Campers, stallholders and people on terraces want warmth where there is no mains power. They need a portable gas heater that runs on the common 220 g butane cartridge and warms the people in front of it. One person carries it, fits the cartridge and lights it by hand, without matches or a battery. It has no flue. The gas must therefore shut off by itself if the flame dies, if oxygen runs low, or if the heater is knocked over. The cartridge must also come off the gas connection before it gets dangerously hot, and must not go back on unaided.

The maker is a sheet-metal appliance works. Its tube bender takes round tube only, and final assembly is done by hand at benches. It plans 60,000 heaters a year at a factory cost of €20 or less.

| Need | Target or limit |
|---|---|
| Heat input on full | 1.5 kW or more |
| Heat input on low | 1.4 kW or less |
| Burning time on full, one cartridge | 1.5 h or more |
| Cold use | holds 1.5 kW at 5 °C until the cartridge is nearly empty |
| Size, handle up, knobs included | 330 wide x 200 deep x 330 mm high |
| Mass without cartridge | 2.5 kg or less |
| Cartridge (JIS S 2148) | 68 mm across, 185 to 190 long, notched collar 34, stem 4 |
| Cartridge connection | holds up to 3 bar, lets go by 6.5 bar |
| Openings in front of the burner | 12 mm or less |
| Stability | stands on a 15° slope, facing any way |
| Lifting | 50 N anywhere along the grip |
| Effort to light | 0.7 N·m or less |
| Control forced by hand | withstands 2 N·m |
| Effort to open the cartridge bay | 10 N or less |

---

**What 1.5 kW means in gas**

I aim for 1.7 kW, to leave room for tolerances. Butane gives 49.5 MJ/kg, so 1.7 kW burns 0.034 g/s, or about 125 g/h. A cartridge lasts 220 / 125 = 1.76 h. Boiling that gas takes 0.034 g/s x 370 J/g = 13 W, which the cartridge can't draw from cold air for long.

For the lift, a heater of 2.3 kg with a 0.33 kg cartridge weighs 26 N. The 50 N target covers a jerk, and it may act at one end of the grip.

**Choices that fix the layout**

| Choice | Taken | Rejected, and why |
|---|---|---|
| Cartridge | lying across, under the burner | upright beside it: reflector 226 + cartridge 68 + knob 32 + handle pivot 8 = 334 mm, over the limit before any clearance |
| Burner | perforated ceramic plate | catalytic pad: at about 2 W/cm² it needs 775 cm²; the front above the bay has about 400 |
| Gas cock | taper plug | needle valve: can be left too low for a steady burner, and can't shut the burner while the pilot lights |
| Shell | coated mild steel | stainless steel throughout: the cost aim rules it out |
| Handle | tube grip with welded flat arms | one bent tube: its ends must be flat at the pivots, and the bender takes only round tube |

The width follows from the cartridge. Gap and bracket 17.5, valve 41.5, locator and magnet 6.2, longest cartridge 186 from collar to tail, loading travel 11.1 and side sheet 0.7 make 263 mm. The gap and bracket hold the knob's return spring; the travel is what a 190 mm cartridge needs, as the check against the brief shows.

**A glowing plate above a gas cartridge**

A 0.40 mm jet at 17 kPa passes 0.86 x 0.126 mm² x √(2 x 2.5 kg/m³ x 17,000 Pa) = 0.0316 g/s, or about 1.55 kW. The pilot adds 0.15 kW. The plate shows 120 x 80 mm, so it carries 16 W/cm². The front leans 15°, which aims the heat slightly upward.

A galvanised shield lies 6 mm above the cartridge and keeps direct radiation off it. The 13 W comes by a controlled path: an aluminium strip, 45 x 1 mm, from the burner box to a cradle round the cartridge. Over 50 mm it drops 13 x 0.05 / (230 x 45·10⁻⁶) = 63 K. Steel would need nearly 300 K.

**A connection that lets go**

A ring magnet holds the steel collar, and two flared fingers centre it. A tab enters the notch, so the cartridge always draws vapour. The inlet is an 11 mm piston with a 15 N spring behind it. As pressure rises, the piston pushes the cartridge off and the cartridge's own valve shuts.

I estimate the magnet's hold at 50 to 63 N. Without seal drag, release starts at (50 − 15) N / 95 mm² = 3.7 bar. With drag, I expect 4.4 to 5.7 bar. After 4 mm the spring still pushes with 10.6 N, so the cartridge stays off.

**One knob for shut, low, full and lighting**

The plug's ways set the order:

- From 42° a 0.4 mm orifice feeds the burner, and from 51° the pilot has gas too. Two equal orifices in series pass 1/√2 of the flow, so low is 1.55/√2 + 0.15 = 1.25 kW.
- Full is at 100°.
- Past 123° the burner's port is shut. A lobe on the plug then lifts the flame-failure valve 1.9 mm, and a cam on the spindle fires the piezo igniter before the stop at 185°. The stops act on that cam, so a forced knob doesn't load the plug.
- Let go, a torsion spring returns the knob to full, where the pilot lights the plate.

The pilot's thermocouple holds the safety valve open. Loss of flame or of oxygen lets it shut, and so does a tilt switch in the same circuit.

**Steady pressure from a falling cartridge**

A spring of about 8 N loads a diaphragm with some 430 mm² of working area. Less the poppet spring's 0.8 N, that balances near 17 kPa. One turn of the M12 x 1 setting screw changes it by 1.3 N / 430 mm² = 3 kPa. The regulator, cock, safety valve and inlet share one casting, which saves bodies and pipe joints.

**Shell, door and handle**

The cover, front and door are 0.5 mm sheet; raised panels and curves stiffen the cover and the door. The sides are 0.7 mm because the cover and front screw straight into them. Thinner sheets, and the feet, get drawn collars, so that a 2.9 mm screw finds a whole turn of thread. The door hooks round two bars cut in the tray, and a spring leaf snaps into the shield.

With 50 N at one end of the grip, the nearer arm takes 43 N. The flattened tube end then sees 43 N x 28 mm / 10 mm³ = 120 MPa, against 235 MPa, and the arm at its weld 43 N x 20.3 mm / 10 mm³ = 87 MPa, against 140 MPa.

**Pieces and how they are made**

| Pieces | Material | Process and what it asks |
|---|---|---|
| Cover, door, sides, feet | steel DC01, powder coated | pressed; sloped emboss walls, no undercuts |
| Front, tray, handle arms | steel DC01, powder coated | progressive die; holes clear of bends |
| Shield, brackets, cartridge rest, diaphragm plate | galvanised steel | stamped; bend reliefs |
| Heat conductor | aluminium 1050 | progressive die |
| Reflector, plenum, venturi | stainless 430 | drawn; generous radii, opening walls |
| Baffle; door catch | stainless 430; spring stainless 301 | stamped and bent |
| Grip | steel tube | ends pressed flat; arms butt welded on |
| Guard | mild steel, chromed | bows stamped, bars cut, resistance welded |
| Valve body, regulator cover | aluminium A380 | die cast with draft, then machined |
| Igniter cam | zinc | die cast, hole broached |
| Plug, spindle, inlet nose, seat, setting screw, jet holder and boss, pipe nuts | brass C360 | turned from bar; reliefs, lead-ins for seals |
| Poppet | brass C260 | cold headed; shallow rolled groove |
| Handle rivets, studs | cold-heading steel | headed |
| Pipes | copper 4 x 1 | bent at 8 mm radius, straight ends |
| Knob, bezel | PA6 | moulded; even walls |
| Diaphragm | nitrile | compression moulded |
| Springs | stainless or spring steel wire | coiled |

**Bought parts**

Ceramic plate and gasket, oxygen-depletion pilot with electrode and thermocouple, jet, magnet valve, piezo igniter, tilt switch, ring magnet, olives, seals and fasteners.

**Order of assembly**

1. Build the valve, set its pressure, leak test it, and see that the spindle springs back.
2. Screw feet, cartridge rest, valve, tilt switch and right side to the tray.
3. Weld the burner box, rivet on the conductor, and clamp the plate between box and reflector. Add front panel, pilot, guard, jet and pipes.
4. Screw the front on and tighten the valve's pipe nuts from above, while the top is open.
5. Add shield, left side, handle and cover, then knob and door.
6. Test spark, burning and shut-off.

**Check against the brief**

| Target | Verdict |
|---|---|
| Full heat | met: 1.55 + 0.15 = 1.7 kW, at least 1.5 asked |
| Low heat | met: 1.25 kW, at most 1.4 allowed |
| Burning time | met: 220 / 125 = 1.76 h, over the 1.5 h |
| 5 °C until nearly empty | to be tested |
| Size | met: 303 x 180 x 295 mm, within 330 x 200 x 330; with the handle folded back it is 225 deep |
| Mass | estimate 2.29 kg; to be weighed |
| Cartridge | met: 16.1 mm travel for the 185 long, 11.1 mm for the 190. In an empty bay the spring holds the inlet's head 6 mm off the magnet, and the collar must pass it while the tail passes the right side's flange, which takes 3.3 mm: the 190 has 11.1 − 6 − 3.3 = 1.8 mm to spare. Once past the flange, the cartridge is moved to the right, so that its 3 mm stem passes the head too, with 11.1 − 6 − 3 = 2.1 mm to spare. A 255 mm shell, with only 15 mm for gap and bracket, would leave the 190 just 5.6 mm, 3.7 too little: it would have to go in tail first, push the inlet back and spring the right side |
| Holds to 3 bar, off by 6.5 | to be tested; estimate 4.4 to 5.7 bar |
| Openings | met: 13 − 2.5 = 10.5 mm, under the 12 mm |
| 15° slope | to be tested; estimate over 30° |
| 50 N lift | to be tested at the pivots in the thin side panels; grip and arms hold, at 120 and 87 MPa |
| Lighting effort | to be tested; estimate up to 0.65 N·m at the peak: 0.59 with a return spring of 90 N·mm at full, and at most 55 N·mm more with this one of 145 |
| Forced control | to be tested; the spindle's flatted end sees 16 x 2000 / (π x 4.5³) = 112 MPa in shear |
| Opening effort | to be tested; estimate 4 to 7 N |
| Automatic shut-off | to be tested for flame, oxygen and tilt |
| Cost | not costed, so €20 at 60,000 a year isn't shown and must be worked out before release; mild steel shell, single valve casting and screws into drawn collars serve it |

Of these weak spots, the first needs a trial of the grease and the second a supplier's word; the third stays open until its trial:

- The knob's return works against an estimated 72 N·mm of friction. A knob that sticks at lighting holds the flame-failure valve open with the pilot out, so the return spring gives 145 N·mm at full, twice the friction, and every valve is tried. With 6.25 turns it reaches 145 N·mm + 68 N·mm/rad x 1.48 rad = 246 N·mm at the stop, and the wire sees 32 x 246 / (π x 1.2³) = 1,450 MPa. With 4.25 turns it would reach 145 + 100 x 1.48 = 293 N·mm, and at 1,730 MPa the wire would take a set. There is no detent; only damping grease keeps the knob from overshooting, and its grade is still to be tried with this spring.
- The regulator has no relief valve. If the poppet creeps, the cover's roof backs the diaphragm, but the safety valve gets the cartridge's full pressure, too much for a type made for 0.5 bar. It is therefore specified for 6.5 bar, which may cost more; a supplier has yet to confirm that rating in the M12 x 1 size.
- The hold of the poppet's O-ring in its shallow groove needs a trial at 6 bar. Without the ring the regulator can't shut, so if it lifts out, the groove must be deeper than its 0.25 mm.

Three things hold up the release, because gas could escape: the safety valve, until its rating is confirmed, the knob's return, until the grease is tried, and the poppet's O-ring, until it has held.

design.py (build123d, millimetres) builds the pieces and their assembly, and ends with product, the parts list, where each made piece names the folder of its shop programs. Its other words: bodies: what moves as one, the first standing still; joins: how the copies of a body hold; joints: a tree, each at 0 in the pose drawn; holds_by: the pair that keeps a setting, or hand, or load; stops: copies that meet at the end of a range; followers: pushed along until they touch; springs: their two ends; cables: drawn only; order: each copy with the way it comes from, and how far; show: about six seconds of the product at work; bends: pressed aside as the other moves; yearly: how many are made in a year; spec: the ratings, loads, sizes and flows of such a product. Part 1 of 3:

FILE: design.py
"""Portable butane radiant heater, 1.7 kW. The door and the rear cover face -y, the burner faces +y."""
from math import acos, cos, degrees, hypot, radians, sin, sqrt, tan

from build123d import *


# Housing
T = 0.5  # housing sheet
SIDE_T, PAN_T = 0.7, 0.6
HALF = 131.5  # half the width
FLOOR, TOP = 13, 257  # underside of the tray, top of the cover
PRESS_R = 1  # inside radius of pressed flanges
EMBOSS_SLOPE = 30
SCREW, SCREW_L, PILOT, CLEAR = 2.9, 6.5, 2.2, 3.4  # tapping screws and their holes
COLLAR_HOLE, COLLAR_H = 2.3, 0.7  # collars drawn in thin sheet give the screws a whole turn of thread
SEAM_X = HALF - 4.5  # screws in the sides' flanges
SIDE_FLANGE, BAY_FLANGE = 10, 4
SIDE_VENT, SIDE_VENTS = (44, 5), [(y, 152) for y in range(12, 63, 10)] + [(y, 218) for y in (42, 52)]
COVER_R, COVER_LOW, COVER_FRONT = 24, 137, 41
COVER_SCREWS_Z = (141, 209)
PANEL_W, PANEL_H, PANEL_Z, PANEL_R, PANEL_RISE = 235, 72, 179, 10, 1.5
RIB_L, RIB_W, RIB_Y, RIB_RISE, DIMPLE_D = 233, 15, 32, 0.8, 7.5
TOP_SCREWS_X = (-101.5, 0, 101.5)
TOP_SLOT, TOP_SLOT_X, TOP_SLOT_Y = (3.5, 1.2), 125, 35

# Door: an arc about a line along x
DOOR_R, DOOR_Y, DOOR_Z = 175, 155, 55
DOOR_LOW, DOOR_TOP, DOOR_GAP, DOOR_LIP = 14, 134.5, 0.3, 3
DOOR_HALF = HALF + DOOR_GAP + T
FIELD_W, FIELD_LOW, FIELD_TOP, FIELD_R, FIELD_RISE = 236, 17.5, 130, 10, 1
SLOTS, SLOT_PITCH, SLOT_W, SLOT_L, SLOT_Z, TONGUE_W, TONGUE_TOP = 9, 23.5, 5, 24.5, 38.5, 16, 55.5
FINGER_D, FINGER_X, FINGER_Z = 21.5, -78, 108.5
CATCH_X, CATCH_Z, CATCH_W, CATCH_T, CATCH_R, CATCH_HOLE = -63.5, 130, 14, 0.4, 1.6, 3.4
KNUCKLE_X, KNUCKLE_W, EYE_R, KNUCKLE_WRAP, HINGE_BAR = 120.5, 6, 1.7, 240, 3.1
HINGE_HANG, LATCH_Z, LATCH_WINDOW = 0.3, 122, (18, 9)  # the eyes hang on the bars; the catch snaps behind a window's top edge in the shield
DOOR_SWING = 95  # its face then lies on the table

# Tray, shield, conductor and cartridge rest
TRAY_T, TRAY_R, TRAY_FRONT, TRAY_END, TRAY_RIM, TRAY_RIM_HALF = 0.6, 0.6, 116, 10, 6, 112
TRAY_Z, TRAY_TOP = FLOOR + TRAY_T / 2, FLOOR + TRAY_T
HINGE_Z = TRAY_Z - HINGE_HANG
HINGE_Y = DOOR_Y - sqrt((DOOR_R - T - EYE_R) ** 2 - (DOOR_Z - HINGE_Z) ** 2)
TRAY_SCREWS_Y, TRAY_SCREW_Z = (-9.5, 108), 18.5
TRAY_BEAD = (100, 50, 6, 1.5)  # top length, width, corner, height
TRAY_BEAD_Y = 66
SHIELD_Z, SHIELD_REAR, SHIELD_FRONT, SHIELD_TOP, SHIELD_LOW = 102, 14, 68, 145, 93
SHIELD_SCREWS_Y, SHIELD_SCREW_Z = (36, 56), 108
CONDUCTOR_T, CONDUCTOR_W, CONDUCTOR_TOP, CONDUCTOR_KNEE, EAR_END = 1, 45, -50, -70, -63  # the last three up the front's slope
CONDUCTOR_RIVETS, RIVET_HOLE = [(s * 13, -57) for s in (-1, 1)], 3.2
REST_T, REST_X, REST_LIP, REST_HORN, REST_RIB = 0.8, 72, 5, 48, 20

# Feet
FOOT_T, FOOT_X, FOOT_L, FOOT_Y, FOOT_W, CROWN_W, PAD_W, PAD_L = 0.8, 80, 180, 59, 37, 31, 25, 156
FOOT_FLAT, TOE_H, PAD_RISE, CROWN_RISE, FOOT_SCREW_Y = 100, 5, 1.2, 4, 34

# Handle
HANDLE_T, HANDLE_W, HANDLE_Y, HANDLE_Z, HANDLE_R = 2, 15, 27, 291, 16  # the flat is a 10 x 1 tube pressed shut
GRIP_D, GRIP_HALF, GRIP_RUN, GRIP_FLAT, GRIP_VENT = 10, 95, 12, 8, 1.5
PIVOT_Z, PIVOT_D, PIVOT_TAIL, HANDLE_GAP, STUD_D, STUD_UP, HANDLE_SWING = 192, 5, 4, 2.8, 4, 19.5, 90
HANDLE_HALF = HALF + HANDLE_GAP + HANDLE_T

# Front and burner, in the frame FRONT: x across, y up the slope, z outward
LEAN, FRONT_TOP_Y, WINDOW_Z, FRONT_R, FRONT_FLANGE_Y = 15, 57, 165, 5.5, 25
WINDOW_W, WINDOW_H, WINDOW_R, REFLECTOR_RIM, REFLECTOR_DEEP = 206, 128, 14, 10, 20
BACK_W, BACK_H = 160, 102  # the reflector's floor
PLATE_W, PLATE_H, PLATE_T, PLATE_R, PLATE_LAP, GASKET_T, GASKET_SET = 130, 90, 12, 8, 5, 1.5, 1
PLENUM_W, PLENUM_H, PLENUM_DEEP, PLENUM_RIM = 114, 74, 39, (156, 104)
FRONT_SCREWS = [(s * SEAM_X, v) for s in (-1, 1) for v in (-135, -25, 80)]
RIM_SCREWS, RIM_TOP = [(s * 50, -150) for s in (-1, 1)], -145  # in the tray's front rim
REFLECTOR_SCREWS = [(s * (WINDOW_W / 2 + 5), v) for s in (-1, 1) for v in (-45, 45)]
PLENUM_SCREWS = [(s * (PLATE_W / 2 + 7), v) for s in (-1, 1) for v in (-30, 30)]
VENT_W, VENT_PITCH, VENTS = 6, 12, 18
VENT_ROWS = [(-125, 30), (81.5, 11)]  # middle, length
PLENUM_Z = -T - PAN_T - REFLECTOR_DEEP  # the plenum's rim
VENTURI_Z, VENTURI_RIM = PLENUM_Z - 26.5, 16.5
VENTURI = [(94.5, 6.5), (86.5, 6.5), (77.5, 10.5), (67.5, 10.5), (61, 8.5), (53, 8.5), (44, 6.5), (36, 6.5), (-25, 8.5)]  # x, inside radius
AIR_PORTS = [(Vector(72.5, 0, 0) + way * 10.5, way, 8.5) for way in (Vector(0, s, 1).normalized() for s in (-1, 1))]  # place, direction, diameter
HOLDER_L, HOLDER_AF, HOLDER_HEX, HOLDER_D, HOLDER_NECK = 24.5, 12, 14.5, 10, (8.5, 2)  # thread M10x1, its relief
BOSS_D, BOSS_L = 2 * VENTURI[0][1] - 0.1, 8.5  # it stands 0.5 proud of the venturi's neck
HOLDER_X = VENTURI[1][0] + BOSS_L + HOLDER_HEX
JET_HOLE = (4.2, 7, 5.5)  # drill, its depth, depth of the M5 thread
BAFFLE_X, BAFFLE_W, BAFFLE_L, BAFFLE_H = -42, 44, 34, 23
PILOT_Y, PILOT_Z, PILOT_TIP, PILOT_END, PROBE_X = -77, -11, -54, -96, 11
PILOT_SCREWS = [(s * 14, -85) for s in (-1, 1)]
BOW_T, BOW_W, BOW_H, BOWS_X, BAR_D, BAR_PITCH, BARS = 1.2, 8, 6.5, (-99, -33, 33, 99), 2.5, 13, 10
GUARD_SCREWS = [(x, s * (WINDOW_H / 2 + 5)) for x in BOWS_X for s in (-1, 1)]

# Valve, in the frame VALVE: origin on the spindle's axis at the body's outer face
KNOB_Y, KNOB_Z, VALVE_X = 14, 49, -114
DRAFT, VALVE_L, BARREL_R = 2, 41.5, 8
BORE, BORE_END, TAPER_X, TAPER, BORE_DEEP = 12, 9, 7, 8, 36.5  # the plug's seat narrows 1 in TAPER from BORE to BORE_END
TOWER_X, TOWER_TOP, SEAT_CONE, SEAL_RING = 33, 32.5, 9.5, 1.5
REG_X, REG_Z, REG_Y, REG_R, ROOM_R, DIAPHRAGM_R, REG_SCREW = 21.5, 13, -18, 19, 14, 17, 14.5
COVER_T, DOME_H, DOME_R, BACKING_T, RIM_SET, BEAD_R, BEAD_H, REG_LIFT = 2.5, 14, 8, 0.8, 1.2, 15.3, 0.8, 0.5
SETTER_D, SETTER_Z, SETTER_L, SETTER_KEY, SETTER_THREAD = 12, 10, 3.5, 4, 6.5  # the regulator's setting screw, M12x1
SEAT_L, SEAT_HEX, SEAT_AF, ORIFICE, POPPET_END = 7.5, 3, 8, 2.7, 15
POPPET_D, POPPET_GROOVE, POPPET_CORD = 2.5, 2, 1  # the stem, the groove for its O-ring, and the ring's cord
INLET_Y, PORT_Y, MAIN_X, PILOT_X, MAIN_D, PILOT_D, PORT_WAY, LEAD_IN = 14, 28, 11.5, 26.5, 3, 2, 20, 0.5
PORT_DRILL, PORT_DEEP, PIPE_D, PIPE_WALL, PIPE_R, PIPE_IN, SOCKET_D = 7, 10, 4, 1, 8, 14, 4.1
CONE_D, CONE_ANGLE, OLIVE_D, OLIVE_NOSE, OLIVE_L = 5.8, 60, 6, 4.6, 5  # the cones in port and nut close the olive on its pipe
NUT_AF, NUT_HEX, NUT_THREAD, NUT_BORE = 8, 4, 8.5, 4.2
BRACKET_T, BRACKET_TOP, BRACKET_OUT, IGNITER_X, IGNITER_Y, IGNITER_TRAVEL = 1.5, 16.8, 16.2, -6, 26, 4.5
VALVE_SCREWS, LOCATOR_SCREWS = [(-4.2, s * 10.5) for s in (-1, 1)], [(INLET_Y, -5.6), (INLET_Y + 11, 28)]  # y, z
BRACKET_FOOT, LOCATOR_FOOT = [(8.5, y) for y in (-3, 7)], [(56.5, INLET_Y + s * 8) for s in (-1, 1)]  # x, y
KNOB_LOW, KNOB_FULL, KNOB_TURN = 65, 100, 185
SPINDLE_D, SPINDLE_FLAT, SPINDLE_OUT, SPINDLE_PLAY, KNURL_D, KNURL_Z = 6, 4.6, 29.5, 0.06, 5.8, 17.5
SHOULDER_Z, SPINDLE_END, SEAL_Z, SEAL_W, SEAL_D, POCKET_D, POCKET_Z = -0.1, -7, -2.6, 2.1, 9.5, 6, -1.4
CLIP_D, CLIP_Z, CLIP_T = 5, BRACKET_T + 0.1, 0.7  # E-clip DIN 6799 5
PLUG_TOP, LAND_END, PLUG_END, PLUG_BORE = -7.4, -30.5, -35.5, 2
TANG_D, TANG_H, TANG_Y, TANG_PLAY = 11, 2.4, (-2.2, 1.6), 0.05  # off centre, so that it fits one way only
PILOT_FLAT = (-34, 2.3, -24.5)  # angle, distance from the axis, where it starts
WAY_D, LOW_D, LOW_MOUTH = 1.5, 0.4, 2.2  # the plug's ways to the main port; the low flame's orifice, and how deep it lies
LOBE_BASE, LOBE_NOSE, LOBE_THROW, LOBE_GAP = 2, 1.2, 3.1, 0.4
CAM_R, CAM_NOSE, CAM_THROW, CAM_ANGLE, CAM_LUG, CAM_PIN_AT, CAM_PIN_R = 8, 5, 7.8, 67 - KNOB_TURN, 40, 10.5, 1.75
RETURN_WIRE, RETURN_R, RETURN_TURNS, RETURN_PITCH, RETURN_LEG, RETURN_HOOK, RETURN_BEND, RETURN_PRELOAD = 1.2, 7.5, 6.25, 1.25, 22, 10.5, 2.5, 122
PISTON_D, PISTON_DEEP, EJECT, LOCATOR_T, LOCATOR_W, MAGNET_T, NOSE_D, NOSE_HEAD, NOSE_MOUTH = 11, 15.5, 4, 1.2, 30, 5, 9, 2, 7.8
GUIDE_W, GUIDE_PLAY, GUIDE_FLARE, GUIDE_ANGLE = 8, 0.3, 3, 30
CAN_D, CAN_L, COLLAR_D, STEM_D, STEM_IN = 68, 181, 34, 4, 3  # 220 g butane cartridge with notched collar (JIS S 2148)
CAN_X, CAN_Y, CAN_Z = VALVE_X + VALVE_L + LOCATOR_T + MAGNET_T, KNOB_Y + INLET_Y, KNOB_Z + REG_Z
TILT_AT = (30, 100)

# Knob and bezel, z outward from the side
WALL, BEZEL_R, BEZEL_TOP_R, BEZEL_WAIST, BEZEL_H, BEZEL_SCREW = 2, 30, 25.5, 7, 12.5, 19
DISC_R, BAR_LONG, BAR_WIDE, KNOB_H, HUB_END, HUB_SEAT = 22.8, 44, 12, 32, -1, 8

UP, DOWN = (Align.CENTER, Align.CENTER, Align.MIN), (Align.CENTER, Align.CENTER, Align.MAX)
POINT = tan(radians(31))  # height of a drill's point over its radius
CONE = 1 / (2 * tan(radians(CONE_ANGLE / 2)))  # length of a pipe joint's cone over its diameter
OLIVE_SUNK = (CONE_D - OLIVE_NOSE) * CONE
OLIVE_IN = PORT_DEEP + OLIVE_SUNK


def front_y(z):
    return FRONT_TOP_Y + (TOP - z) * tan(radians(LEAN))


def on_door(x, z, inward=0):
    """The plane that touches the door at that place, its z pointing outward."""
    normal = Vector(0, -sqrt(DOOR_R**2 - (z - DOOR_Z) ** 2), z - DOOR_Z) / DOOR_R
    return Plane(Vector(x, DOOR_Y, DOOR_Z) + normal * (DOOR_R - inward), (1, 0, 0), normal)


FRONT = Plane((0, front_y(WINDOW_Z), WINDOW_Z), (-1, 0, 0), (0, cos(radians(LEAN)), sin(radians(LEAN))))
VALVE = Location((VALVE_X, KNOB_Y, KNOB_Z))
OUT_LEFT, OUT_RIGHT, REARWARD, FORWARD = Rot(0, -90, 0), Rot(0, 90, 0), Rot(90, 0, 0), Rot(-90, 0, 0)


def strip(points, t, radius):
    """Section of bent sheet about its middle line; radius is inside, one for all bends or a list."""
    with BuildLine(mode=Mode.PRIVATE) as middle:
        FilletPolyline(*points, radius=[r + t / 2 for r in radius] if isinstance(radius, list) else radius + t / 2)
    with BuildSketch(mode=Mode.PRIVATE) as section:
        with BuildLine():
            a, b = (middle.wire().offset_2d(t / 2, side=s, closed=False) for s in (Side.LEFT, Side.RIGHT))
            add([a, b])
            for end in (a @ 0, a @ 1):
                Line(end, min((b @ 0, b @ 1), key=lambda p: (p - end).length))
        make_face()
    return section.sketch


def turned(*points):
    """Solid of revolution about z from (radius, z) points."""
    with BuildPart(mode=Mode.PRIVATE) as body:
        with BuildSketch(Plane.XZ):
            Polygon(*points, align=None)
        revolve(axis=Axis.Z)
    return body.part


def pierce(holes, reach=2.5):
    """Cuts (place, direction, diameter) holes through the sheet of the piece being built."""
    for at, along, d in holes:
        add(Solid.make_cylinder(d / 2, 2 * reach, Plane(at, z_dir=along).offset(-reach)), mode=Mode.SUBTRACT)


def collared(holes, t):
    """Screw holes with an extruded collar, in the sheet of the piece being built: (place on its middle plane, direction of the collar)."""
    for at, along in holes:
        add(Solid.make_cylinder((COLLAR_HOLE + t) / 2, t / 2 + COLLAR_H, Plane(at, z_dir=along)))
    pierce([(at, along, COLLAR_HOLE) for at, along in holes])


def slope_in(off):
    """How far the foot of an emboss moves inward on the face that lies off below the outer one."""
    return off * tan(radians(EMBOSS_SLOPE / 2))


# Pressed pieces: x_form(0) is what the outer face encloses, x_form(thickness) what the inner face does.
def cover_form(off):
    with BuildPart() as form:
        with BuildSketch(Plane.YZ) as profile:
            with Locations((off, TOP - off)):
                Rectangle(COVER_FRONT + 10 - off, TOP - COVER_LOW + 10 - off, align=(Align.MIN, Align.MAX))
            fillet(profile.vertices().group_by(Axis.X)[0].sort_by(Axis.Y)[-1], COVER_R - off)
        extrude(amount=HALF + 10, both=True)
        inset = slope_in(off)
        with BuildSketch(Plane.XZ.offset(-off)):
            with Locations((0, PANEL_Z)):
                RectangleRounded(PANEL_W - 2 * inset, PANEL_H - 2 * inset, PANEL_R - inset)
        extrude(amount=PANEL_RISE, taper=90 - EMBOSS_SLOPE)
        with BuildSketch(Plane.XY.offset(TOP - off)):
            with Locations((0, RIB_Y)):
                RectangleRounded(RIB_L - 2 * inset, RIB_W - 2 * inset, 4 - inset)
        extrude(amount=RIB_RISE, taper=90 - EMBOSS_SLOPE)
        with Locations([(x, RIB_Y, TOP - off) for x in TOP_SCREWS_X]):
            Cone(DIMPLE_D / 2 + inset, DIMPLE_D / 2 + inset + RIB_RISE / tan(radians(EMBOSS_SLOPE)), RIB_RISE, align=UP, mode=Mode.SUBTRACT)
    return form.part


COVER_HOLES = [((s * SEAM_X, 0, z), (0, 1, 0), CLEAR) for s in (-1, 1) for z in COVER_SCREWS_Z] + [((x, RIB_Y, TOP), (0, 0, -1), CLEAR) for x in TOP_SCREWS_X]


def make_rear_cover():
    with BuildPart() as cover:
        add(cover_form(0))
        add(cover_form(T), mode=Mode.SUBTRACT)
        with Locations((0, 0, COVER_LOW)):
            Box(2 * HALF, 200, TOP, align=UP, mode=Mode.INTERSECT)
        with BuildSketch(Plane.XY.offset(TOP)), Locations((0, RIB_Y)):  # the top edge, trimmed along the die's stroke; the rib stands out of it as a tongue
            Rectangle(300, 50, align=(Align.CENTER, Align.MIN))
            RectangleRounded(RIB_L + 3, 2 * (COVER_FRONT - RIB_Y), 5.5, mode=Mode.SUBTRACT)
        extrude(amount=2, dir=(0, 1, -1), both=True, mode=Mode.SUBTRACT)
        pierce(COVER_HOLES)
    return cover.part


def door_form(off):
    """A curved pan with a raised field, whose lower edge leaves a tongue round each slot."""
    axis, inset, run = Location((0, DOOR_Y, DOOR_Z), (0, 90, 0)), slope_in(off), 1 / tan(radians(EMBOSS_SLOPE))
    with BuildPart(mode=Mode.PRIVATE) as field:
        with BuildSketch(Plane.XZ) as outline:
            with Locations((0, FIELD_LOW)):
                RectangleRounded(FIELD_W, FIELD_TOP - FIELD_LOW, FIELD_R, align=(Align.CENTER, Align.MIN))
            with Locations((0, TONGUE_TOP - 30)), GridLocations(SLOT_PITCH, 0, SLOTS, 1):
                SlotOverall(60, TONGUE_W, rotation=90, mode=Mode.SUBTRACT)
            fillet([v for v in outline.vertices().group_by(Axis.Y)[0] if abs(v.X) < FIELD_W / 2 - FIELD_R - 1], 3.3)
            with Locations((CATCH_X, CATCH_Z + 1)):
                Circle(6, mode=Mode.SUBTRACT)
            fillet([v for v in outline.vertices().group_by(Axis.Y)[-1] if abs(v.X - CATCH_X) < 7], 3.3)
            offset(amount=0.3 * run - inset)
        extrude(amount=30)
        with Locations(axis):
            Cylinder(DOOR_R - off + FIELD_RISE, 300, mode=Mode.INTERSECT)
            Cylinder(DOOR_R - off - 2, 300, mode=Mode.SUBTRACT)
        crown = field.faces().filter_by(GeomType.CYLINDER).sort_by(Axis.Y).filter_by(lambda f: f.area > 1e4)[0]
        chamfer(crown.edges(), (FIELD_RISE + 0.3) * run, FIELD_RISE + 0.3, reference=crown)
    with BuildPart() as form:
        with BuildSketch(Plane.YZ) as profile:
            with Locations((DOOR_Y, DOOR_Z)):
                Circle(DOOR_R - off)
            with Locations((10, DOOR_TOP - off)):
                Rectangle(50, DOOR_TOP - off - (HINGE_Z - EYE_R - T + off), align=(Align.MAX, Align.MAX), mode=Mode.INTERSECT)
            fillet(profile.vertices().group_by(Axis.Y)[0].sort_by(Axis.X)[0], EYE_R + T - off)
        extrude(amount=DOOR_HALF - off, both=True)
        fillet(form.faces().filter_by(GeomType.CYLINDER).sort_by(SortBy.AREA)[-1].edges().sort_by(Axis.Z)[-1], PRESS_R + T - off)
        fillet([e for f in form.faces().filter_by(Axis.X) for e in f.edges() if e.center().Y < 9], PRESS_R + T - off - 0.1)
        add(field.part)
    return form.part


DOOR_HOLES = [(on_door(x, z).origin, -on_door(x, z).z_dir, d) for x, z, d in ((FINGER_X, FINGER_Z, FINGER_D), (CATCH_X, CATCH_Z, CATCH_HOLE))]

def make_door(curled=True):
    """The knuckles are pressed as open hooks, and curled round the tray's bars after fitting."""
    with BuildPart() as door:
        add(door_form(0))
        add(door_form(T), mode=Mode.SUBTRACT)
        with Locations(Location((0, DOOR_Y, DOOR_Z), (0, 90, 0))):
            Cylinder(DOOR_R - DOOR_LIP, 300, mode=Mode.SUBTRACT)
        with BuildSketch(Plane.XZ):
            with Locations((0, DOOR_LOW)):
                Rectangle(2 * KNUCKLE_X - KNUCKLE_W, 5, align=(Align.CENTER, Align.MAX))
            with Locations((KNUCKLE_X + KNUCKLE_W / 2, DOOR_LOW + 2)):
                Rectangle(10, 7, align=(Align.MIN, Align.MAX))
            with Locations((KNUCKLE_X - KNUCKLE_W / 2, DOOR_LOW + 2)):
                Rectangle(1.5, 7, align=(Align.MAX, Align.MAX))
            with Locations((HALF - SIDE_FLANGE - 1, DOOR_TOP - 0.8)):
                Rectangle(20, 5, align=(Align.MIN, Align.MIN))
            mirror(about=Plane.YZ)
        extrude(amount=30, both=True, mode=Mode.SUBTRACT)
        with Locations((0, HINGE_Y, HINGE_Z)):
            Box(300, 5, 5, align=(Align.CENTER, Align.MIN, Align.MAX), mode=Mode.SUBTRACT)
        with BuildSketch(Plane.YZ.offset(KNUCKLE_X), Plane.YZ.offset(-KNUCKLE_X)):
            with Locations((HINGE_Y, HINGE_Z)):
                if curled:
                    add(sector(EYE_R, EYE_R + T, -90, KNUCKLE_WRAP))
                else:
                    with Locations((0, -EYE_R)):
                        Rectangle(radians(KNUCKLE_WRAP) * (EYE_R + T / 2), T, align=(Align.MIN, Align.MAX))
        extrude(amount=KNUCKLE_W / 2, both=True)
        with BuildSketch(Plane.XZ):
            with Locations((0, SLOT_Z)), GridLocations(SLOT_PITCH, 0, SLOTS, 1):
                SlotOverall(SLOT_L, SLOT_W, rotation=90)
        extrude(amount=30, mode=Mode.SUBTRACT)
        pierce(DOOR_HOLES)
    return door.part

def make_door_catch():
    """A leaf whose hump is pressed down 1.5 on its way; the door opens with 4 to 7 N at the finger hole."""
    leg = on_door(0, CATCH_Z, T + CATCH_T / 2 + 0.05)
    end, knee = (leg.from_local_coords((0, v, 0)) for v in (3, -7))
    hump = [(SHIELD_REAR + y, LATCH_Z + z) for y, z in ((-2, -0.6), (3, 1), (7, -2.8))]
    with BuildPart() as catch:
        with BuildSketch(Plane.YZ):
            add(strip([(end.Y, end.Z), (knee.Y, knee.Z), *hump], CATCH_T, CATCH_R))
        extrude(amount=CATCH_W / 2, both=True)
        pierce([(leg.origin, leg.z_dir, CATCH_HOLE)], 1)
    return catch.part


def side_form(off):
    """The left side; its outline lies one sheet inside the cover, the door and the front."""
    inset, top = T / cos(radians(LEAN)), TOP - 2 * T
    with BuildPart() as form:
        with BuildSketch(Plane.YZ.offset(off - HALF)) as outline:
            with Locations((DOOR_Y, DOOR_Z)):
                Circle(DOOR_R - T - DOOR_GAP)
            with Locations((T, 0)):
                Rectangle(50, TOP, align=(Align.MAX, Align.MIN), mode=Mode.INTERSECT)
            Polygon((T, 0), (front_y(0) - inset, 0), (front_y(top) - inset, top), (T, top), align=None)
            rear, front = outline.vertices().group_by(Axis.Y)[-1].sort_by(Axis.X)
            fillet(rear, COVER_R - T)
            fillet(outline.vertices().group_by(Axis.Y)[-1].sort_by(Axis.X)[-1], FRONT_R + 0.1)
            fillet(min(outline.vertices(), key=lambda v: abs(v.Y - DOOR_TOP)), 5)
            offset(amount=-off)
        extrude(amount=SIDE_FLANGE + 5 - off)
        fillet(form.faces().sort_by(Axis.X)[0].edges().filter_by(lambda e: e.center().Z > 1), PRESS_R + SIDE_T - off)
    return form.part


ACROSS = (1, 0, 0)
SIDE_SCREWS = [(y, TRAY_SCREW_Z) for y in TRAY_SCREWS_Y] + [(y, SHIELD_SCREW_Z) for y in SHIELD_SCREWS_Y]
BEZEL_SCREWS = [(KNOB_Y + s * BEZEL_SCREW, KNOB_Z - s * BEZEL_SCREW) for s in (-1, 1)]


def side_holes(s):
    """s is -1 for the left side, 1 for the right."""
    holes = [((s * HALF, y, z), ACROSS, CLEAR) for y, z in SIDE_SCREWS + BEZEL_SCREWS * (s < 0)]
    holes += [((s * HALF, HANDLE_Y, PIVOT_Z), ACROSS, PIVOT_TAIL + 0.25)] + [((-HALF, KNOB_Y, KNOB_Z), ACROSS, 12)] * (s < 0)
    holes += [((s * SEAM_X, T, z), (0, 1, 0), PILOT) for z in COVER_SCREWS_Z]
    return holes + [(FRONT.from_local_coords((u, v, -T)), FRONT.z_dir, PILOT) for u, v in FRONT_SCREWS if u * s < 0]


def stop_slot():
    """The slot in which the handle's stud runs, in y and z."""
    with BuildSketch(mode=Mode.PRIVATE) as slot:
        SlotArc(CenterArc((HANDLE_Y, PIVOT_Z), STUD_UP, 90.5, HANDLE_SWING - 1, mode=Mode.PRIVATE), STUD_D + 0.4)
    return slot.sketch


def make_side(s):
    with BuildPart() as side:
        add(side_form(0))
        add(side_form(SIDE_T), mode=Mode.SUBTRACT)
        with Locations((SIDE_FLANGE - HALF, 0, FLOOR)):
            Box(20, 400, TOP, align=(Align.MAX, Align.CENTER, Align.MIN), mode=Mode.INTERSECT)
        with Locations((BAY_FLANGE - HALF, -4, 0)):  # room for the cartridge to pass
            Box(20, 30, TOP, align=(Align.MIN, Align.MAX, Align.MIN), mode=Mode.SUBTRACT)
        with Locations((0, HINGE_Y - 0.3, TRAY_SCREW_Z + 5)):  # room for the hinge
            Box(300, 10, 20, align=(Align.CENTER, Align.MAX, Align.MAX), mode=Mode.SUBTRACT)
        with BuildSketch(Plane.YZ.offset(-HALF)):
            add(stop_slot())
            with Locations(SIDE_VENTS):
                SlotOverall(*SIDE_VENT, rotation=90)
        extrude(amount=1, both=True, mode=Mode.SUBTRACT)
        if s > 0:
            mirror(about=Plane.YZ, mode=Mode.REPLACE)
        pierce(side_holes(s))
    return side.part


def make_left_side():
    return make_side(-1)


def make_right_side():
    return make_side(1)


def make_front_panel():
    low, high = (FLOOR - WINDOW_Z) / cos(radians(LEAN)) + T, (TOP - 1.5 * T - WINDOW_Z) / cos(radians(LEAN)) + T / 2 * tan(radians(LEAN))
    reach = front_y(TOP) - FRONT_FLANGE_Y
    with BuildPart() as panel:
        with BuildSketch(Plane.YZ):
            add(strip([(low, -T / 2), (high, -T / 2), (high + reach * sin(radians(LEAN)), -T / 2 - reach * cos(radians(LEAN)))], T, FRONT_R))
        extrude(amount=HALF, both=True)
        with BuildSketch():
            RectangleRounded(WINDOW_W, WINDOW_H, WINDOW_R)
            for v, length in VENT_ROWS:
                with Locations((0, v)), GridLocations(VENT_PITCH, 0, VENTS, 1):
                    SlotOverall(length, VENT_W, rotation=90)
            with Locations(FRONT_SCREWS + RIM_SCREWS + REFLECTOR_SCREWS + PILOT_SCREWS + GUARD_SCREWS):
                Circle(CLEAR / 2)
        extrude(amount=-T, mode=Mode.SUBTRACT)
        flange = FRONT.location.inverse() * Pos(0, 0, TOP - 1.5 * T)
        with BuildSketch(Plane(flange)), Locations([(s * TOP_SLOT_X, TOP_SLOT_Y) for s in (-1, 1)]):
            SlotOverall(*TOP_SLOT)
        extrude(amount=T, both=True, mode=Mode.SUBTRACT)
        collared([((flange * Pos(x, RIB_Y)).position, -Plane(flange).z_dir) for x in TOP_SCREWS_X], T)
    return panel.part


FOOT_SCREWS = [(a * FOOT_X, FOOT_Y + b * FOOT_SCREW_Y) for a in (-1, 1) for b in (-1, 1)]
UNDER_TRAY = [(VALVE_X + x, KNOB_Y + y) for x, y in BRACKET_FOOT + LOCATOR_FOOT] + [TILT_AT]


def make_tray():
    end, z, rear, behind = HALF - SIDE_T - TRAY_T / 2, TRAY_Z, HINGE_Y - HINGE_BAR / 2, -T - TRAY_T / 2
    rim = FRONT.from_local_coords((0, RIM_TOP, behind))
    length, width, corner, rise = TRAY_BEAD
    with BuildPart() as tray:
        with BuildSketch(Plane.XZ.offset(-rear)):
            add(strip([(-end, FLOOR + TRAY_END), (-end, z), (end, z), (end, FLOOR + TRAY_END)], TRAY_T, TRAY_R))
        extrude(amount=rear - TRAY_FRONT)
        with Locations((0, rear, z)):  # relief for the rear rim
            Box(2 * TRAY_RIM_HALF + 3, 10, 2, mode=Mode.SUBTRACT)
        with BuildSketch(Plane.YZ):
            add(strip([(rear + 3, FLOOR + TRAY_RIM), (rear + 3, z), (rim.Y + (rim.Z - z) * tan(radians(LEAN)), z), (rim.Y, rim.Z)], TRAY_T, TRAY_R))
        extrude(amount=TRAY_RIM_HALF, both=True)
        for base, mode in ((TRAY_TOP, Mode.ADD), (FLOOR, Mode.SUBTRACT)):  # stiffening emboss
            with BuildSketch(Plane.XY.offset(base)):
                with Locations((0, TRAY_BEAD_Y)):
                    RectangleRounded(length + 2 * rise, width + 2 * rise, corner + rise)
            extrude(amount=rise, taper=45, mode=mode)
        with Locations([(s * KNUCKLE_X, rear + HINGE_BAR, z) for s in (-1, 1)]):  # each slot leaves a hinge bar
            Box(KNUCKLE_W + 0.6, 2.5, 2, align=(Align.CENTER, Align.MIN, Align.CENTER), mode=Mode.SUBTRACT)
        pierce([((x, y, z), (0, 0, 1), CLEAR) for x, y in FOOT_SCREWS + UNDER_TRAY])
        collared([((s * end, y, TRAY_SCREW_Z), (-s, 0, 0)) for s in (-1, 1) for y in TRAY_SCREWS_Y], TRAY_T)
        collared([(FRONT.from_local_coords((u, v, behind)), -FRONT.z_dir) for u, v in RIM_SCREWS], TRAY_T)
    return tray.part


def make_heat_shield():
    end, z = HALF - SIDE_T - TRAY_T / 2, SHIELD_Z + TRAY_T / 2
    with BuildPart() as shield:
        with BuildSketch(Plane.YZ):
            add(strip([(SHIELD_REAR, SHIELD_TOP), (SHIELD_REAR, z), (SHIELD_FRONT, z), (SHIELD_FRONT, SHIELD_LOW)], TRAY_T, TRAY_R))
        extrude(amount=HALF - 3, both=True)
        with BuildSketch(Plane.XZ.offset(6 - SHIELD_SCREWS_Y[0])):
            add(strip([(-end, SHIELD_SCREW_Z + 5), (-end, z), (end, z), (end, SHIELD_SCREW_Z + 5)], TRAY_T, TRAY_R))
        extrude(amount=SHIELD_SCREWS_Y[0] - SHIELD_SCREWS_Y[1] - 12)
        with BuildSketch(Plane.XZ.offset(-SHIELD_REAR)), Locations((CATCH_X, LATCH_Z)):
            RectangleRounded(*LATCH_WINDOW, 1, align=(Align.CENTER, Align.MAX))
        extrude(amount=TRAY_T, both=True, mode=Mode.SUBTRACT)
        collared([((s * end, y, SHIELD_SCREW_Z), (-s, 0, 0)) for s in (-1, 1) for y in SHIELD_SCREWS_Y], TRAY_T)
    return shield.part


def make_heat_conductor():
    """Riveted to the plenum's ear, it brings the 13 W that boiling takes from the cartridge."""
    behind, front, low = PLENUM_Z - PAN_T - CONDUCTOR_T / 2, CAN_Y + (CAN_D + CONDUCTOR_T) / 2, CAN_Z - (CAN_D + CONDUCTOR_T) / 2
    top, knee = (FRONT.from_local_coords((0, v, behind)) for v in (CONDUCTOR_TOP, CONDUCTOR_KNEE))
    path = [(top.Y, top.Z), (knee.Y, knee.Z), (front, knee.Z - 15), (front, low), (CAN_Y - 18, low), (CAN_Y - 18, TRAY_TOP)]
    with BuildPart() as conductor:
        with BuildSketch(Plane.YZ):
            add(strip(path, CONDUCTOR_T, [2, 2, CAN_D / 2, 2]))
        extrude(amount=CONDUCTOR_W / 2, both=True)
        pierce([(FRONT.from_local_coords((u, v, behind)), FRONT.z_dir, RIVET_HOLE) for u, v in CONDUCTOR_RIVETS])
    return conductor.part


def make_cartridge_rest():
    """Carries the cartridge's tail behind a lip; the right foot's screws hold it."""
    z, rear, front, low = TRAY_TOP + REST_T / 2, CAN_Y - 24, FOOT_Y + FOOT_SCREW_Y + 6, CAN_Z - CAN_D / 2
    with BuildPart() as rest:
        with BuildSketch(Plane.XZ.offset(-rear)):
            add(strip([(FOOT_X + 6, z), (REST_X, z), (REST_X, REST_HORN)], REST_T, REST_T))
        extrude(amount=rear - front)
        with BuildSketch(Plane.YZ.offset(REST_X)) as cut:
            with Locations((CAN_Y, low)):
                Circle(CAN_D / 2 + 0.2, align=(Align.CENTER, Align.MIN))
            with Locations((CAN_Y, low + REST_LIP)):
                Rectangle(CAN_D, CAN_D, align=(Align.MAX, Align.MIN))
            fillet(cut.vertices().sort_by_distance((CAN_Y - 18, low + REST_LIP))[0], 2)
            with Locations((CAN_Y + CAN_D / 2 + 3, REST_RIB)):
                RectangleRounded(CAN_D, CAN_D, 3, align=Align.MIN)
        extrude(amount=REST_T, both=True, mode=Mode.SUBTRACT)
        pierce([((x, y, z), (0, 0, 1), CLEAR) for x, y in FOOT_SCREWS if x > 0])
    return rest.part


def foot_form(off):
    def arch(high, toe):
        """All that lies under a line which is flat in the middle and falls to each toe."""
        with BuildPart(mode=Mode.PRIVATE) as under:
            with BuildSketch(Plane.YZ) as profile:
                half = [(FOOT_FLAT / 2, high - off), (FOOT_L / 2 - 3, toe - off), (FOOT_L / 2 + 8, toe - off), (FOOT_L / 2 + 8, -5)]
                Polygon(*half[::-1], *[(-y, z) for y, z in half], align=None)
                fillet(profile.vertices().group_by(Axis.Y)[-1], 30)
            extrude(amount=FOOT_W, both=True)
        return under.part

    def step(width, length, corner, high, toe, edge):
        with BuildPart(mode=Mode.PRIVATE) as block:
            with BuildSketch(Plane.XY.offset(-5)):
                RectangleRounded(width - 2 * off, length - 2 * off, corner - off)
            extrude(amount=20)
            add(arch(high, toe), mode=Mode.INTERSECT)
            top = [f for f in block.faces() if f.normal_at().Z > 0.5]
            edge([e for f in top for e in f.edges() if sum(e in g.edges() for g in top) == 1])
        return block.part

    crown = FLOOR - PAD_RISE
    with BuildPart() as form:
        add(arch(crown - CROWN_RISE, FOOT_T))
        add(step(CROWN_W, FOOT_L - 7, 4, crown, TOE_H, lambda edges: fillet(edges, 2.4 - off)))
        add(step(PAD_W, PAD_L, 6, FLOOR, TOE_H + PAD_RISE, lambda edges: chamfer(edges, 1.8 - 0.6 * off)))
        with Locations([(x, y, z - off) for (x, y, z), *_ in FOOT_HOLES]):  # collars
            Cylinder(COLLAR_HOLE / 2 + off, COLLAR_H, align=DOWN, mode=Mode.SUBTRACT)
    return form.part


FOOT_HOLES = [((0, s * FOOT_SCREW_Y, FLOOR), (0, 0, 1), COLLAR_HOLE) for s in (-1, 1)]


def make_foot():
    with BuildPart() as foot:
        add(foot_form(0))
        add(foot_form(FOOT_T), mode=Mode.SUBTRACT)
        with BuildSketch():
            RectangleRounded(FOOT_W, FOOT_L - 4, 2)
            RectangleRounded(CROWN_W, FOOT_L, 2)
        extrude(amount=20, mode=Mode.INTERSECT)
        pierce(FOOT_HOLES)
    return foot.part


ARM, GRIP_END = HANDLE_Z - PIVOT_Z, GRIP_HALF + GRIP_RUN + GRIP_FLAT


def make_handle():  # the bender can't bend a flattened end, so the arms are butt welded on and dressed flush
    """A tube along x with its ends pressed shut."""
    wall = HANDLE_T / 2
    with BuildPart() as handle:
        for off, shut, mode in ((0, HANDLE_T, Mode.ADD), (wall, 0.1, Mode.SUBTRACT)):
            with BuildSketch(Plane.YZ, Plane.YZ.offset(GRIP_HALF)):
                RectangleRounded(GRIP_D - 2 * off, GRIP_D - 2 * off, GRIP_D / 2 - off - 0.05)
            with BuildSketch(Plane.YZ.offset(GRIP_HALF + GRIP_RUN - off / 2)):
                RectangleRounded(HANDLE_W - 2 * off, shut, shut / 8)
            loft(ruled=True, mode=mode)
        extrude(handle.faces().sort_by(Axis.X)[-1], amount=GRIP_FLAT)
        mirror(about=Plane.YZ)
        Cylinder(GRIP_VENT / 2, GRIP_D, align=DOWN, mode=Mode.SUBTRACT)  # vent for welding and baking
    return handle.part


def make_handle_arm():
    """The right one, in the handle's frame."""
    x, foot = HANDLE_HALF - HANDLE_T / 2, HANDLE_T / 2 - ARM
    with BuildPart() as arm:
        with BuildSketch(Plane.XZ):
            add(strip([(GRIP_END, 0), (x, 0), (x, foot)], HANDLE_T, HANDLE_R - HANDLE_T))
        extrude(amount=HANDLE_W / 2, both=True)
        with Locations(Location((x, 0, foot)) * OUT_RIGHT):
            Cylinder(HANDLE_W / 2, HANDLE_T)
        pierce([((x, 0, foot + up), ACROSS, d) for up, d in ((0, PIVOT_D + 0.2), (STUD_UP, STUD_D))])
    return arm.part


def rivet_head(d):
    return [(d / 2, 0), (d / 2, 1.2), (d / 2 - 0.6, 2.2), (d / 4, 2.8), (0, 3)]


def rivet_profile(upset):
    """Shoulder rivet; the head bears on z = 0."""
    shoulder, r = -HANDLE_T - HANDLE_GAP, PIVOT_TAIL / 2
    inside = shoulder - SIDE_T
    tail = [(0, inside - 1.2), (3, inside - 1.2), (3, inside), (r, inside)] if upset else [(0, inside - 2.7), (r, inside - 2.7)]
    return [*tail, (r, shoulder), (PIVOT_D / 2, shoulder), (PIVOT_D / 2, 0), *rivet_head(8)]


def make_handle_rivet(upset=True):
    return turned(*rivet_profile(upset))


STUD_L, STUD_R = HANDLE_T + HANDLE_GAP + SIDE_T + 1.5, STUD_D / 2 + 0.03  # knurled, and pressed into the arm
STUD = [(0, -STUD_L), (STUD_R - 0.3, -STUD_L), (STUD_R, 0.5 - STUD_L), (STUD_R, 0), *rivet_head(7.5)]


def make_stop_stud():  # the right one
    return turned(*STUD)


def reflector_form(off):
    """The rim's face lies on z = 0, the hollow goes down."""
    with BuildPart() as form:
        for z, w, h, r in ((-off, WINDOW_W, WINDOW_H, WINDOW_R), (-REFLECTOR_DEEP - off, BACK_W, BACK_H, WINDOW_R - 4)):
            with BuildSketch(Plane.XY.offset(z)):
                RectangleRounded(w - 4 + off, h - 4 + 0.7 * off, r)
        loft(ruled=True)
        with Locations((0, 0, -off)):
            Box(WINDOW_W + 50, WINDOW_H + 50, 5 + off, align=UP)
        fillet(form.faces().sort_by(Axis.Z)[0].edges(), 2 + off)
        fillet(form.faces().filter_by(Plane.XY).sort_by(Axis.Z)[1].inner_wires()[0].edges(), 2.5 - off)
        with Locations([(u, v, -off) for u, v in REFLECTOR_SCREWS + GUARD_SCREWS]):  # collars
            Cylinder(COLLAR_HOLE / 2 + off, COLLAR_H, align=DOWN)
    return form.part


REFLECTOR_HOLES = [((u, v, -COLLAR_H), (0, 0, 1), PILOT) for u, v in REFLECTOR_SCREWS + GUARD_SCREWS] + [((u, v, -REFLECTOR_DEEP), (0, 0, 1), CLEAR) for u, v in PLENUM_SCREWS]
PILOT_SLOT = (2 * PROBE_X + 12, 11)


def make_reflector():
    with BuildPart() as reflector:
        add(reflector_form(PAN_T))
        add(reflector_form(0), mode=Mode.SUBTRACT)
        with BuildSketch():
            RectangleRounded(WINDOW_W + 2 * REFLECTOR_RIM, WINDOW_H + 2 * REFLECTOR_RIM, WINDOW_R)
            RectangleRounded(PLATE_W - 2 * PLATE_LAP, PLATE_H - 2 * PLATE_LAP, 4, mode=Mode.SUBTRACT)
        extrude(amount=-REFLECTOR_DEEP - 5, mode=Mode.INTERSECT)
        with BuildSketch(Plane.XZ):
            with Locations((0, PILOT_Z + T)):
                RectangleRounded(*PILOT_SLOT, 3)
        extrude(amount=WINDOW_H, mode=Mode.SUBTRACT)
        pierce(REFLECTOR_HOLES)
    return reflector.part


def plenum_form(off):
    """The rim's face lies on z = 0; the plate sits on the step."""
    with BuildPart() as form:
        with Locations((0, 0, -off)):
            Box(PLENUM_RIM[0] + 30, PLENUM_RIM[1] + 30, 5 + off, align=UP)
        seat = PLATE_T + GASKET_SET
        for w, h, r, deep, root, nose in ((PLATE_W + 1.2, PLATE_H + 1.2, PLATE_R + 0.6, seat, 2.5, 1.5), (PLENUM_W, PLENUM_H, PLATE_R + 2, PLENUM_DEEP, 2.5, 3)):
            with BuildSketch(Plane.XY.offset(-off)):
                RectangleRounded(w + 2 * off, h + 2 * off, r + off)
            extrude(amount=-deep)
            floor, step = form.faces().filter_by(Plane.XY).sort_by(Axis.Z)[:2]
            fillet(floor.edges(), nose + off)
            fillet(form.faces().filter_by(Plane.XY).sort_by(Axis.Z)[1].inner_wires()[0].edges(), root - off)
    return form.part


PLENUM_HOLES = [((u, v, 0), (0, 0, 1), d) for places, d in ((PLENUM_SCREWS, CLEAR), (CONDUCTOR_RIVETS, RIVET_HOLE)) for u, v in places]

def venturi_hole():
    """Where the venturi and its seams pass the plenum's wall, in y and z."""
    with BuildSketch(mode=Mode.PRIVATE) as hole:
        with Locations((0, VENTURI_Z - PLENUM_Z)):
            Circle(VENTURI[-1][1] + T + 0.05)
            Rectangle(2 * VENTURI_RIM + 0.2, 2 * T + 0.1)
        fillet([v for v in hole.vertices() if abs(v.X) < VENTURI_RIM], PRESS_R)
    return hole.sketch


def make_plenum():
    with BuildPart() as plenum:
        add(plenum_form(PAN_T))
        add(plenum_form(0), mode=Mode.SUBTRACT)
        with BuildSketch():
            RectangleRounded(*PLENUM_RIM, 12)
            with Locations((0, EAR_END)):  # ear for the heat conductor
                RectangleRounded(CONDUCTOR_W, 30, 3, align=(Align.CENTER, Align.MIN))
        extrude(amount=-PLENUM_DEEP - 5, mode=Mode.INTERSECT)
        with BuildSketch(Plane.YZ):
            add(venturi_hole())
        extrude(amount=PLENUM_W, mode=Mode.SUBTRACT)
        pierce(PLENUM_HOLES)
    return plenum.part


def venturi_form(off):
    """Half of the mixing tube, along x; the two halves meet on z = 0."""
    (x0, r0), (x1, r1) = VENTURI[0], VENTURI[-1]
    with BuildPart() as form:
        with BuildSketch():
            Polygon((x0 + 5, 0), (x0 + 5, r0 + off), *[(x, r + off) for x, r in VENTURI], (x1 - 5, r1 + off), (x1 - 5, 0), align=None)
        revolve(axis=Axis.X, revolution_arc=180)
        with Locations(((x0 + x1) / 2, 0, off)):
            Box(x0 - x1 + 10, 2 * VENTURI_RIM + 10, 5 + off, align=DOWN)
        fillet([e for e in form.edges() if abs(e.center().Z - off) < 0.01 and abs(e.center().Y) < VENTURI_RIM - 3 and x1 - 4 < e.center().X < x0 + 4], PRESS_R + T - off)
    return form.part


def make_venturi_half():
    (x0, _), (x1, _) = VENTURI[0], VENTURI[-1]
    with BuildPart() as half:
        add(venturi_form(T))
        add(venturi_form(0), mode=Mode.SUBTRACT)
        with BuildSketch():
            with Locations(((x0 + x1) / 2, 0)):
                RectangleRounded(x0 - x1, 2 * VENTURI_RIM, 2)
        extrude(amount=15, mode=Mode.INTERSECT)
        pierce(AIR_PORTS)
    return half.part

def make_baffle():
    """Turns the mixture back at the venturi's end; its foot is spot welded to the plenum's floor, z = 0."""
    with BuildPart() as baffle:
        with BuildSketch(Plane.XZ):
            add(strip([(-11, T / 2), (0, T / 2), (0, BAFFLE_H), (BAFFLE_L, BAFFLE_H)], T, PRESS_R))
        extrude(amount=BAFFLE_W / 2, both=True)
    return baffle.part


def drilled(d, depth):
    """The room that a drill leaves, from z = 0 down."""
    return turned((0, 1), (0, -depth - POINT * d / 2), (d / 2, -depth), (d / 2, 1))


def pipe_port():
    """M8x1 port for a 4 mm tube: thread, cone for the olive, socket for the tube's end."""
    thread, cone_end = 1.5 - PORT_DEEP, -PORT_DEEP - (CONE_D - SOCKET_D) * CONE
    return turned((0, 0), (0, -PIPE_IN), (SOCKET_D / 2, -PIPE_IN), (SOCKET_D / 2, cone_end), (CONE_D / 2, -PORT_DEEP),
                  (PORT_DRILL / 2, -PORT_DEEP), (PORT_DRILL / 2, thread), (4, thread), (4, 0))


def hexagon(af, low, high):
    with BuildPart(mode=Mode.PRIVATE) as bar:
        with BuildSketch(Plane.XY.offset(low)):
            RegularPolygon(af / 2, 6, major_radius=False)
        extrude(amount=high - low)
    return bar.part


def make_jet_boss():
    """Brazed into the venturi's neck; M10x1 inside."""
    return make_ring(HOLDER_D, BOSS_D, BOSS_L)


def make_jet_holder():
    """Screws into the boss from outside, with the jet on it."""
    r, neck, relief = HOLDER_D / 2, HOLDER_NECK[0] / 2, -HOLDER_HEX - HOLDER_NECK[1]
    with BuildPart() as holder:
        add(hexagon(HOLDER_AF, -HOLDER_HEX, 0))
        add(turned((0, -HOLDER_L), (r - 0.6, -HOLDER_L), (r, 0.6 - HOLDER_L), (r, relief), (neck, relief), (neck, -HOLDER_HEX), (0, -HOLDER_HEX)))
        add(pipe_port(), mode=Mode.SUBTRACT)
        Cylinder(1, HOLDER_L, align=DOWN, mode=Mode.SUBTRACT)
        with Locations(Location((0, 0, -HOLDER_L), (180, 0, 0))):
            add(drilled(*JET_HOLE[:2]), mode=Mode.SUBTRACT)
            Cylinder(2.5, JET_HOLE[2], align=DOWN, mode=Mode.SUBTRACT)  # M5 for the jet
    return holder.part


def make_tube_nut():
    """M8x1; the tip, whose cone presses the olive, lies on z = 0."""
    with BuildPart() as nut:
        add(turned((0, 0), (3.4, 0), (4, 0.6), (4, NUT_THREAD - 1.5), (3.3, NUT_THREAD - 1.5), (3.3, NUT_THREAD), (0, NUT_THREAD)))
        add(hexagon(NUT_AF, NUT_THREAD, NUT_THREAD + NUT_HEX))
        Cylinder(NUT_BORE / 2, 30, mode=Mode.SUBTRACT)
        Cone(CONE_D / 2, 0, CONE_D * CONE, align=UP, mode=Mode.SUBTRACT)
    return nut.part


def swept(points, d, radius, wall=0):
    with BuildPart(mode=Mode.PRIVATE) as wire:
        with BuildLine() as path:
            FilletPolyline(*points, radius=radius)
        with BuildSketch(Plane(points[0], z_dir=Vector(points[1]) - Vector(points[0]))):
            Circle(d / 2)
            if wall:
                Circle(d / 2 - wall, mode=Mode.SUBTRACT)
        sweep()
    return wire.part


# The four pipe ports, z pointing out of the mouth
PORTS = [VALVE * Pos(x, PORT_Y, 0) * FORWARD for x in (MAIN_X, PILOT_X)] + [
    FRONT.location * Pos(HOLDER_X, 0, VENTURI_Z) * OUT_RIGHT, FRONT.location * Pos(0, PILOT_END, PILOT_Z) * REARWARD]


def in_port(k, z):
    return (PORTS[k] * Pos(0, 0, z)).position


RISER_Y, JET_KNEE = SHIELD_FRONT + 10, in_port(2, 14)
MAIN_PATH = [in_port(0, -PIPE_IN), Vector(VALVE_X + MAIN_X, RISER_Y, KNOB_Z), Vector(JET_KNEE.X, RISER_Y, SHIELD_Z + 16), JET_KNEE, in_port(2, -PIPE_IN)]
PILOT_KNEE = in_port(3, (in_port(3, 0).Z - KNOB_Z) / cos(radians(LEAN)))
PILOT_PATH = [in_port(1, -PIPE_IN), Vector(VALVE_X + PILOT_X, PILOT_KNEE.Y, KNOB_Z), PILOT_KNEE, in_port(3, -PIPE_IN)]


def make_main_pipe():
    return swept(MAIN_PATH, PIPE_D, PIPE_R, PIPE_WALL)


def make_pilot_pipe():
    return swept(PILOT_PATH, PIPE_D, PIPE_R, PIPE_WALL)


def make_guard_bow():
    leg, t = WINDOW_H / 2 - 1, BOW_T
    half = [(leg, BOW_H - t / 2), (leg, t / 2), (leg + 11, t / 2)]
    with BuildPart() as bow:
        with BuildSketch(Plane.YZ):
            add(strip([(-y, z) for y, z in half[::-1]] + half, t, t))
        extrude(amount=BOW_W / 2, both=True)
        pierce([((0, v, 0), (0, 0, 1), CLEAR) for _, v in GUARD_SCREWS[:2]])
    return bow.part


def make_guard_bar():
    with BuildPart() as bar:
        Cylinder(BAR_D / 2, WINDOW_W, rotation=(0, 90, 0))
    return bar.part


REG_SCREWS = [(REG_X + a * REG_SCREW, REG_Z + b * REG_SCREW) for a in (-1, 1) for b in (-1, 1)]
BACK = -BARREL_R  # the casting's parting plane, and the floor of the diaphragm's room
# Drilled in the valve body: place, direction, drill, depth, and (thread, pitch, depth) if it is tapped
VALVE_HOLES = [
    ((TOWER_X, 0, TOWER_TOP), (0, 0, -1), 11, TOWER_TOP - SEAT_CONE, (12, 1, 9)),  # magnet valve and its seat
    ((TOWER_X, 0, TOWER_TOP), (0, 0, -1), 3.8, TOWER_TOP - 3, None),  # guides its stem
    ((REG_X, BACK, REG_Z), (0, 1, 0), 5.25, POPPET_END - BACK, (6, 0.75, SEAT_L + 1.5)),  # poppet and its seat
    ((VALVE_L, INLET_Y, REG_Z), (-1, 0, 0), PISTON_D, PISTON_DEEP, None),  # the nose's bore, reamed; its point opens into the poppet's room
    *[((VALVE_L, y, z), (-1, 0, 0), 2.5, 7, (3, 0.5, 6)) for y, z in LOCATOR_SCREWS],
    ((TOWER_X - 1.5, BACK, REG_Z + 5), (0, 1, 0), 2.5, 5, None),  # regulator to magnet valve
    *[((x, REG_Y, z), (0, 1, 0), 2.5, 8, (3, 0.5, 7)) for x, z in REG_SCREWS],
    *[((0, y, z), (1, 0, 0), 2.5, 6.5, (3, 0.5, 5.5)) for y, z in VALVE_SCREWS]]
GAS_PORTS = [(MAIN_X, MAIN_D), (PILOT_X, PILOT_D)]
TAPER_END = TAPER_X + (BORE - BORE_END) * TAPER


def seat_r(x):
    return (BORE - (x - TAPER_X) / TAPER) / 2


def valve_cores():
    """Tapered pins of the die: for the spindle's bore, the magnet valve, the inlet, the poppet and the pipes."""
    return [Solid.make_cone(d / 2, d / 2 - deep * tan(radians(draft)), deep, Plane(at, z_dir=along)) for at, along, d, deep, draft in (
        ((0, 0, 0), (1, 0, 0), BORE - 0.6, 36, 3), ((TOWER_X, 0, TOWER_TOP), (0, 0, -1), 10.6, 23, DRAFT), ((VALVE_L, INLET_Y, REG_Z), (-1, 0, 0), PISTON_D - 0.6, PISTON_DEEP - 0.5, DRAFT),
        ((REG_X, BACK, REG_Z), (0, 1, 0), 4.9, 22, DRAFT),
        *[((x, PORT_Y, 0), (0, -1, 0), d, deep - 0.3, DRAFT) for x in (MAIN_X, PILOT_X) for d, deep in ((PORT_DRILL - 0.4, PORT_DEEP), (MAIN_D + 0.8, PORT_WAY))])]
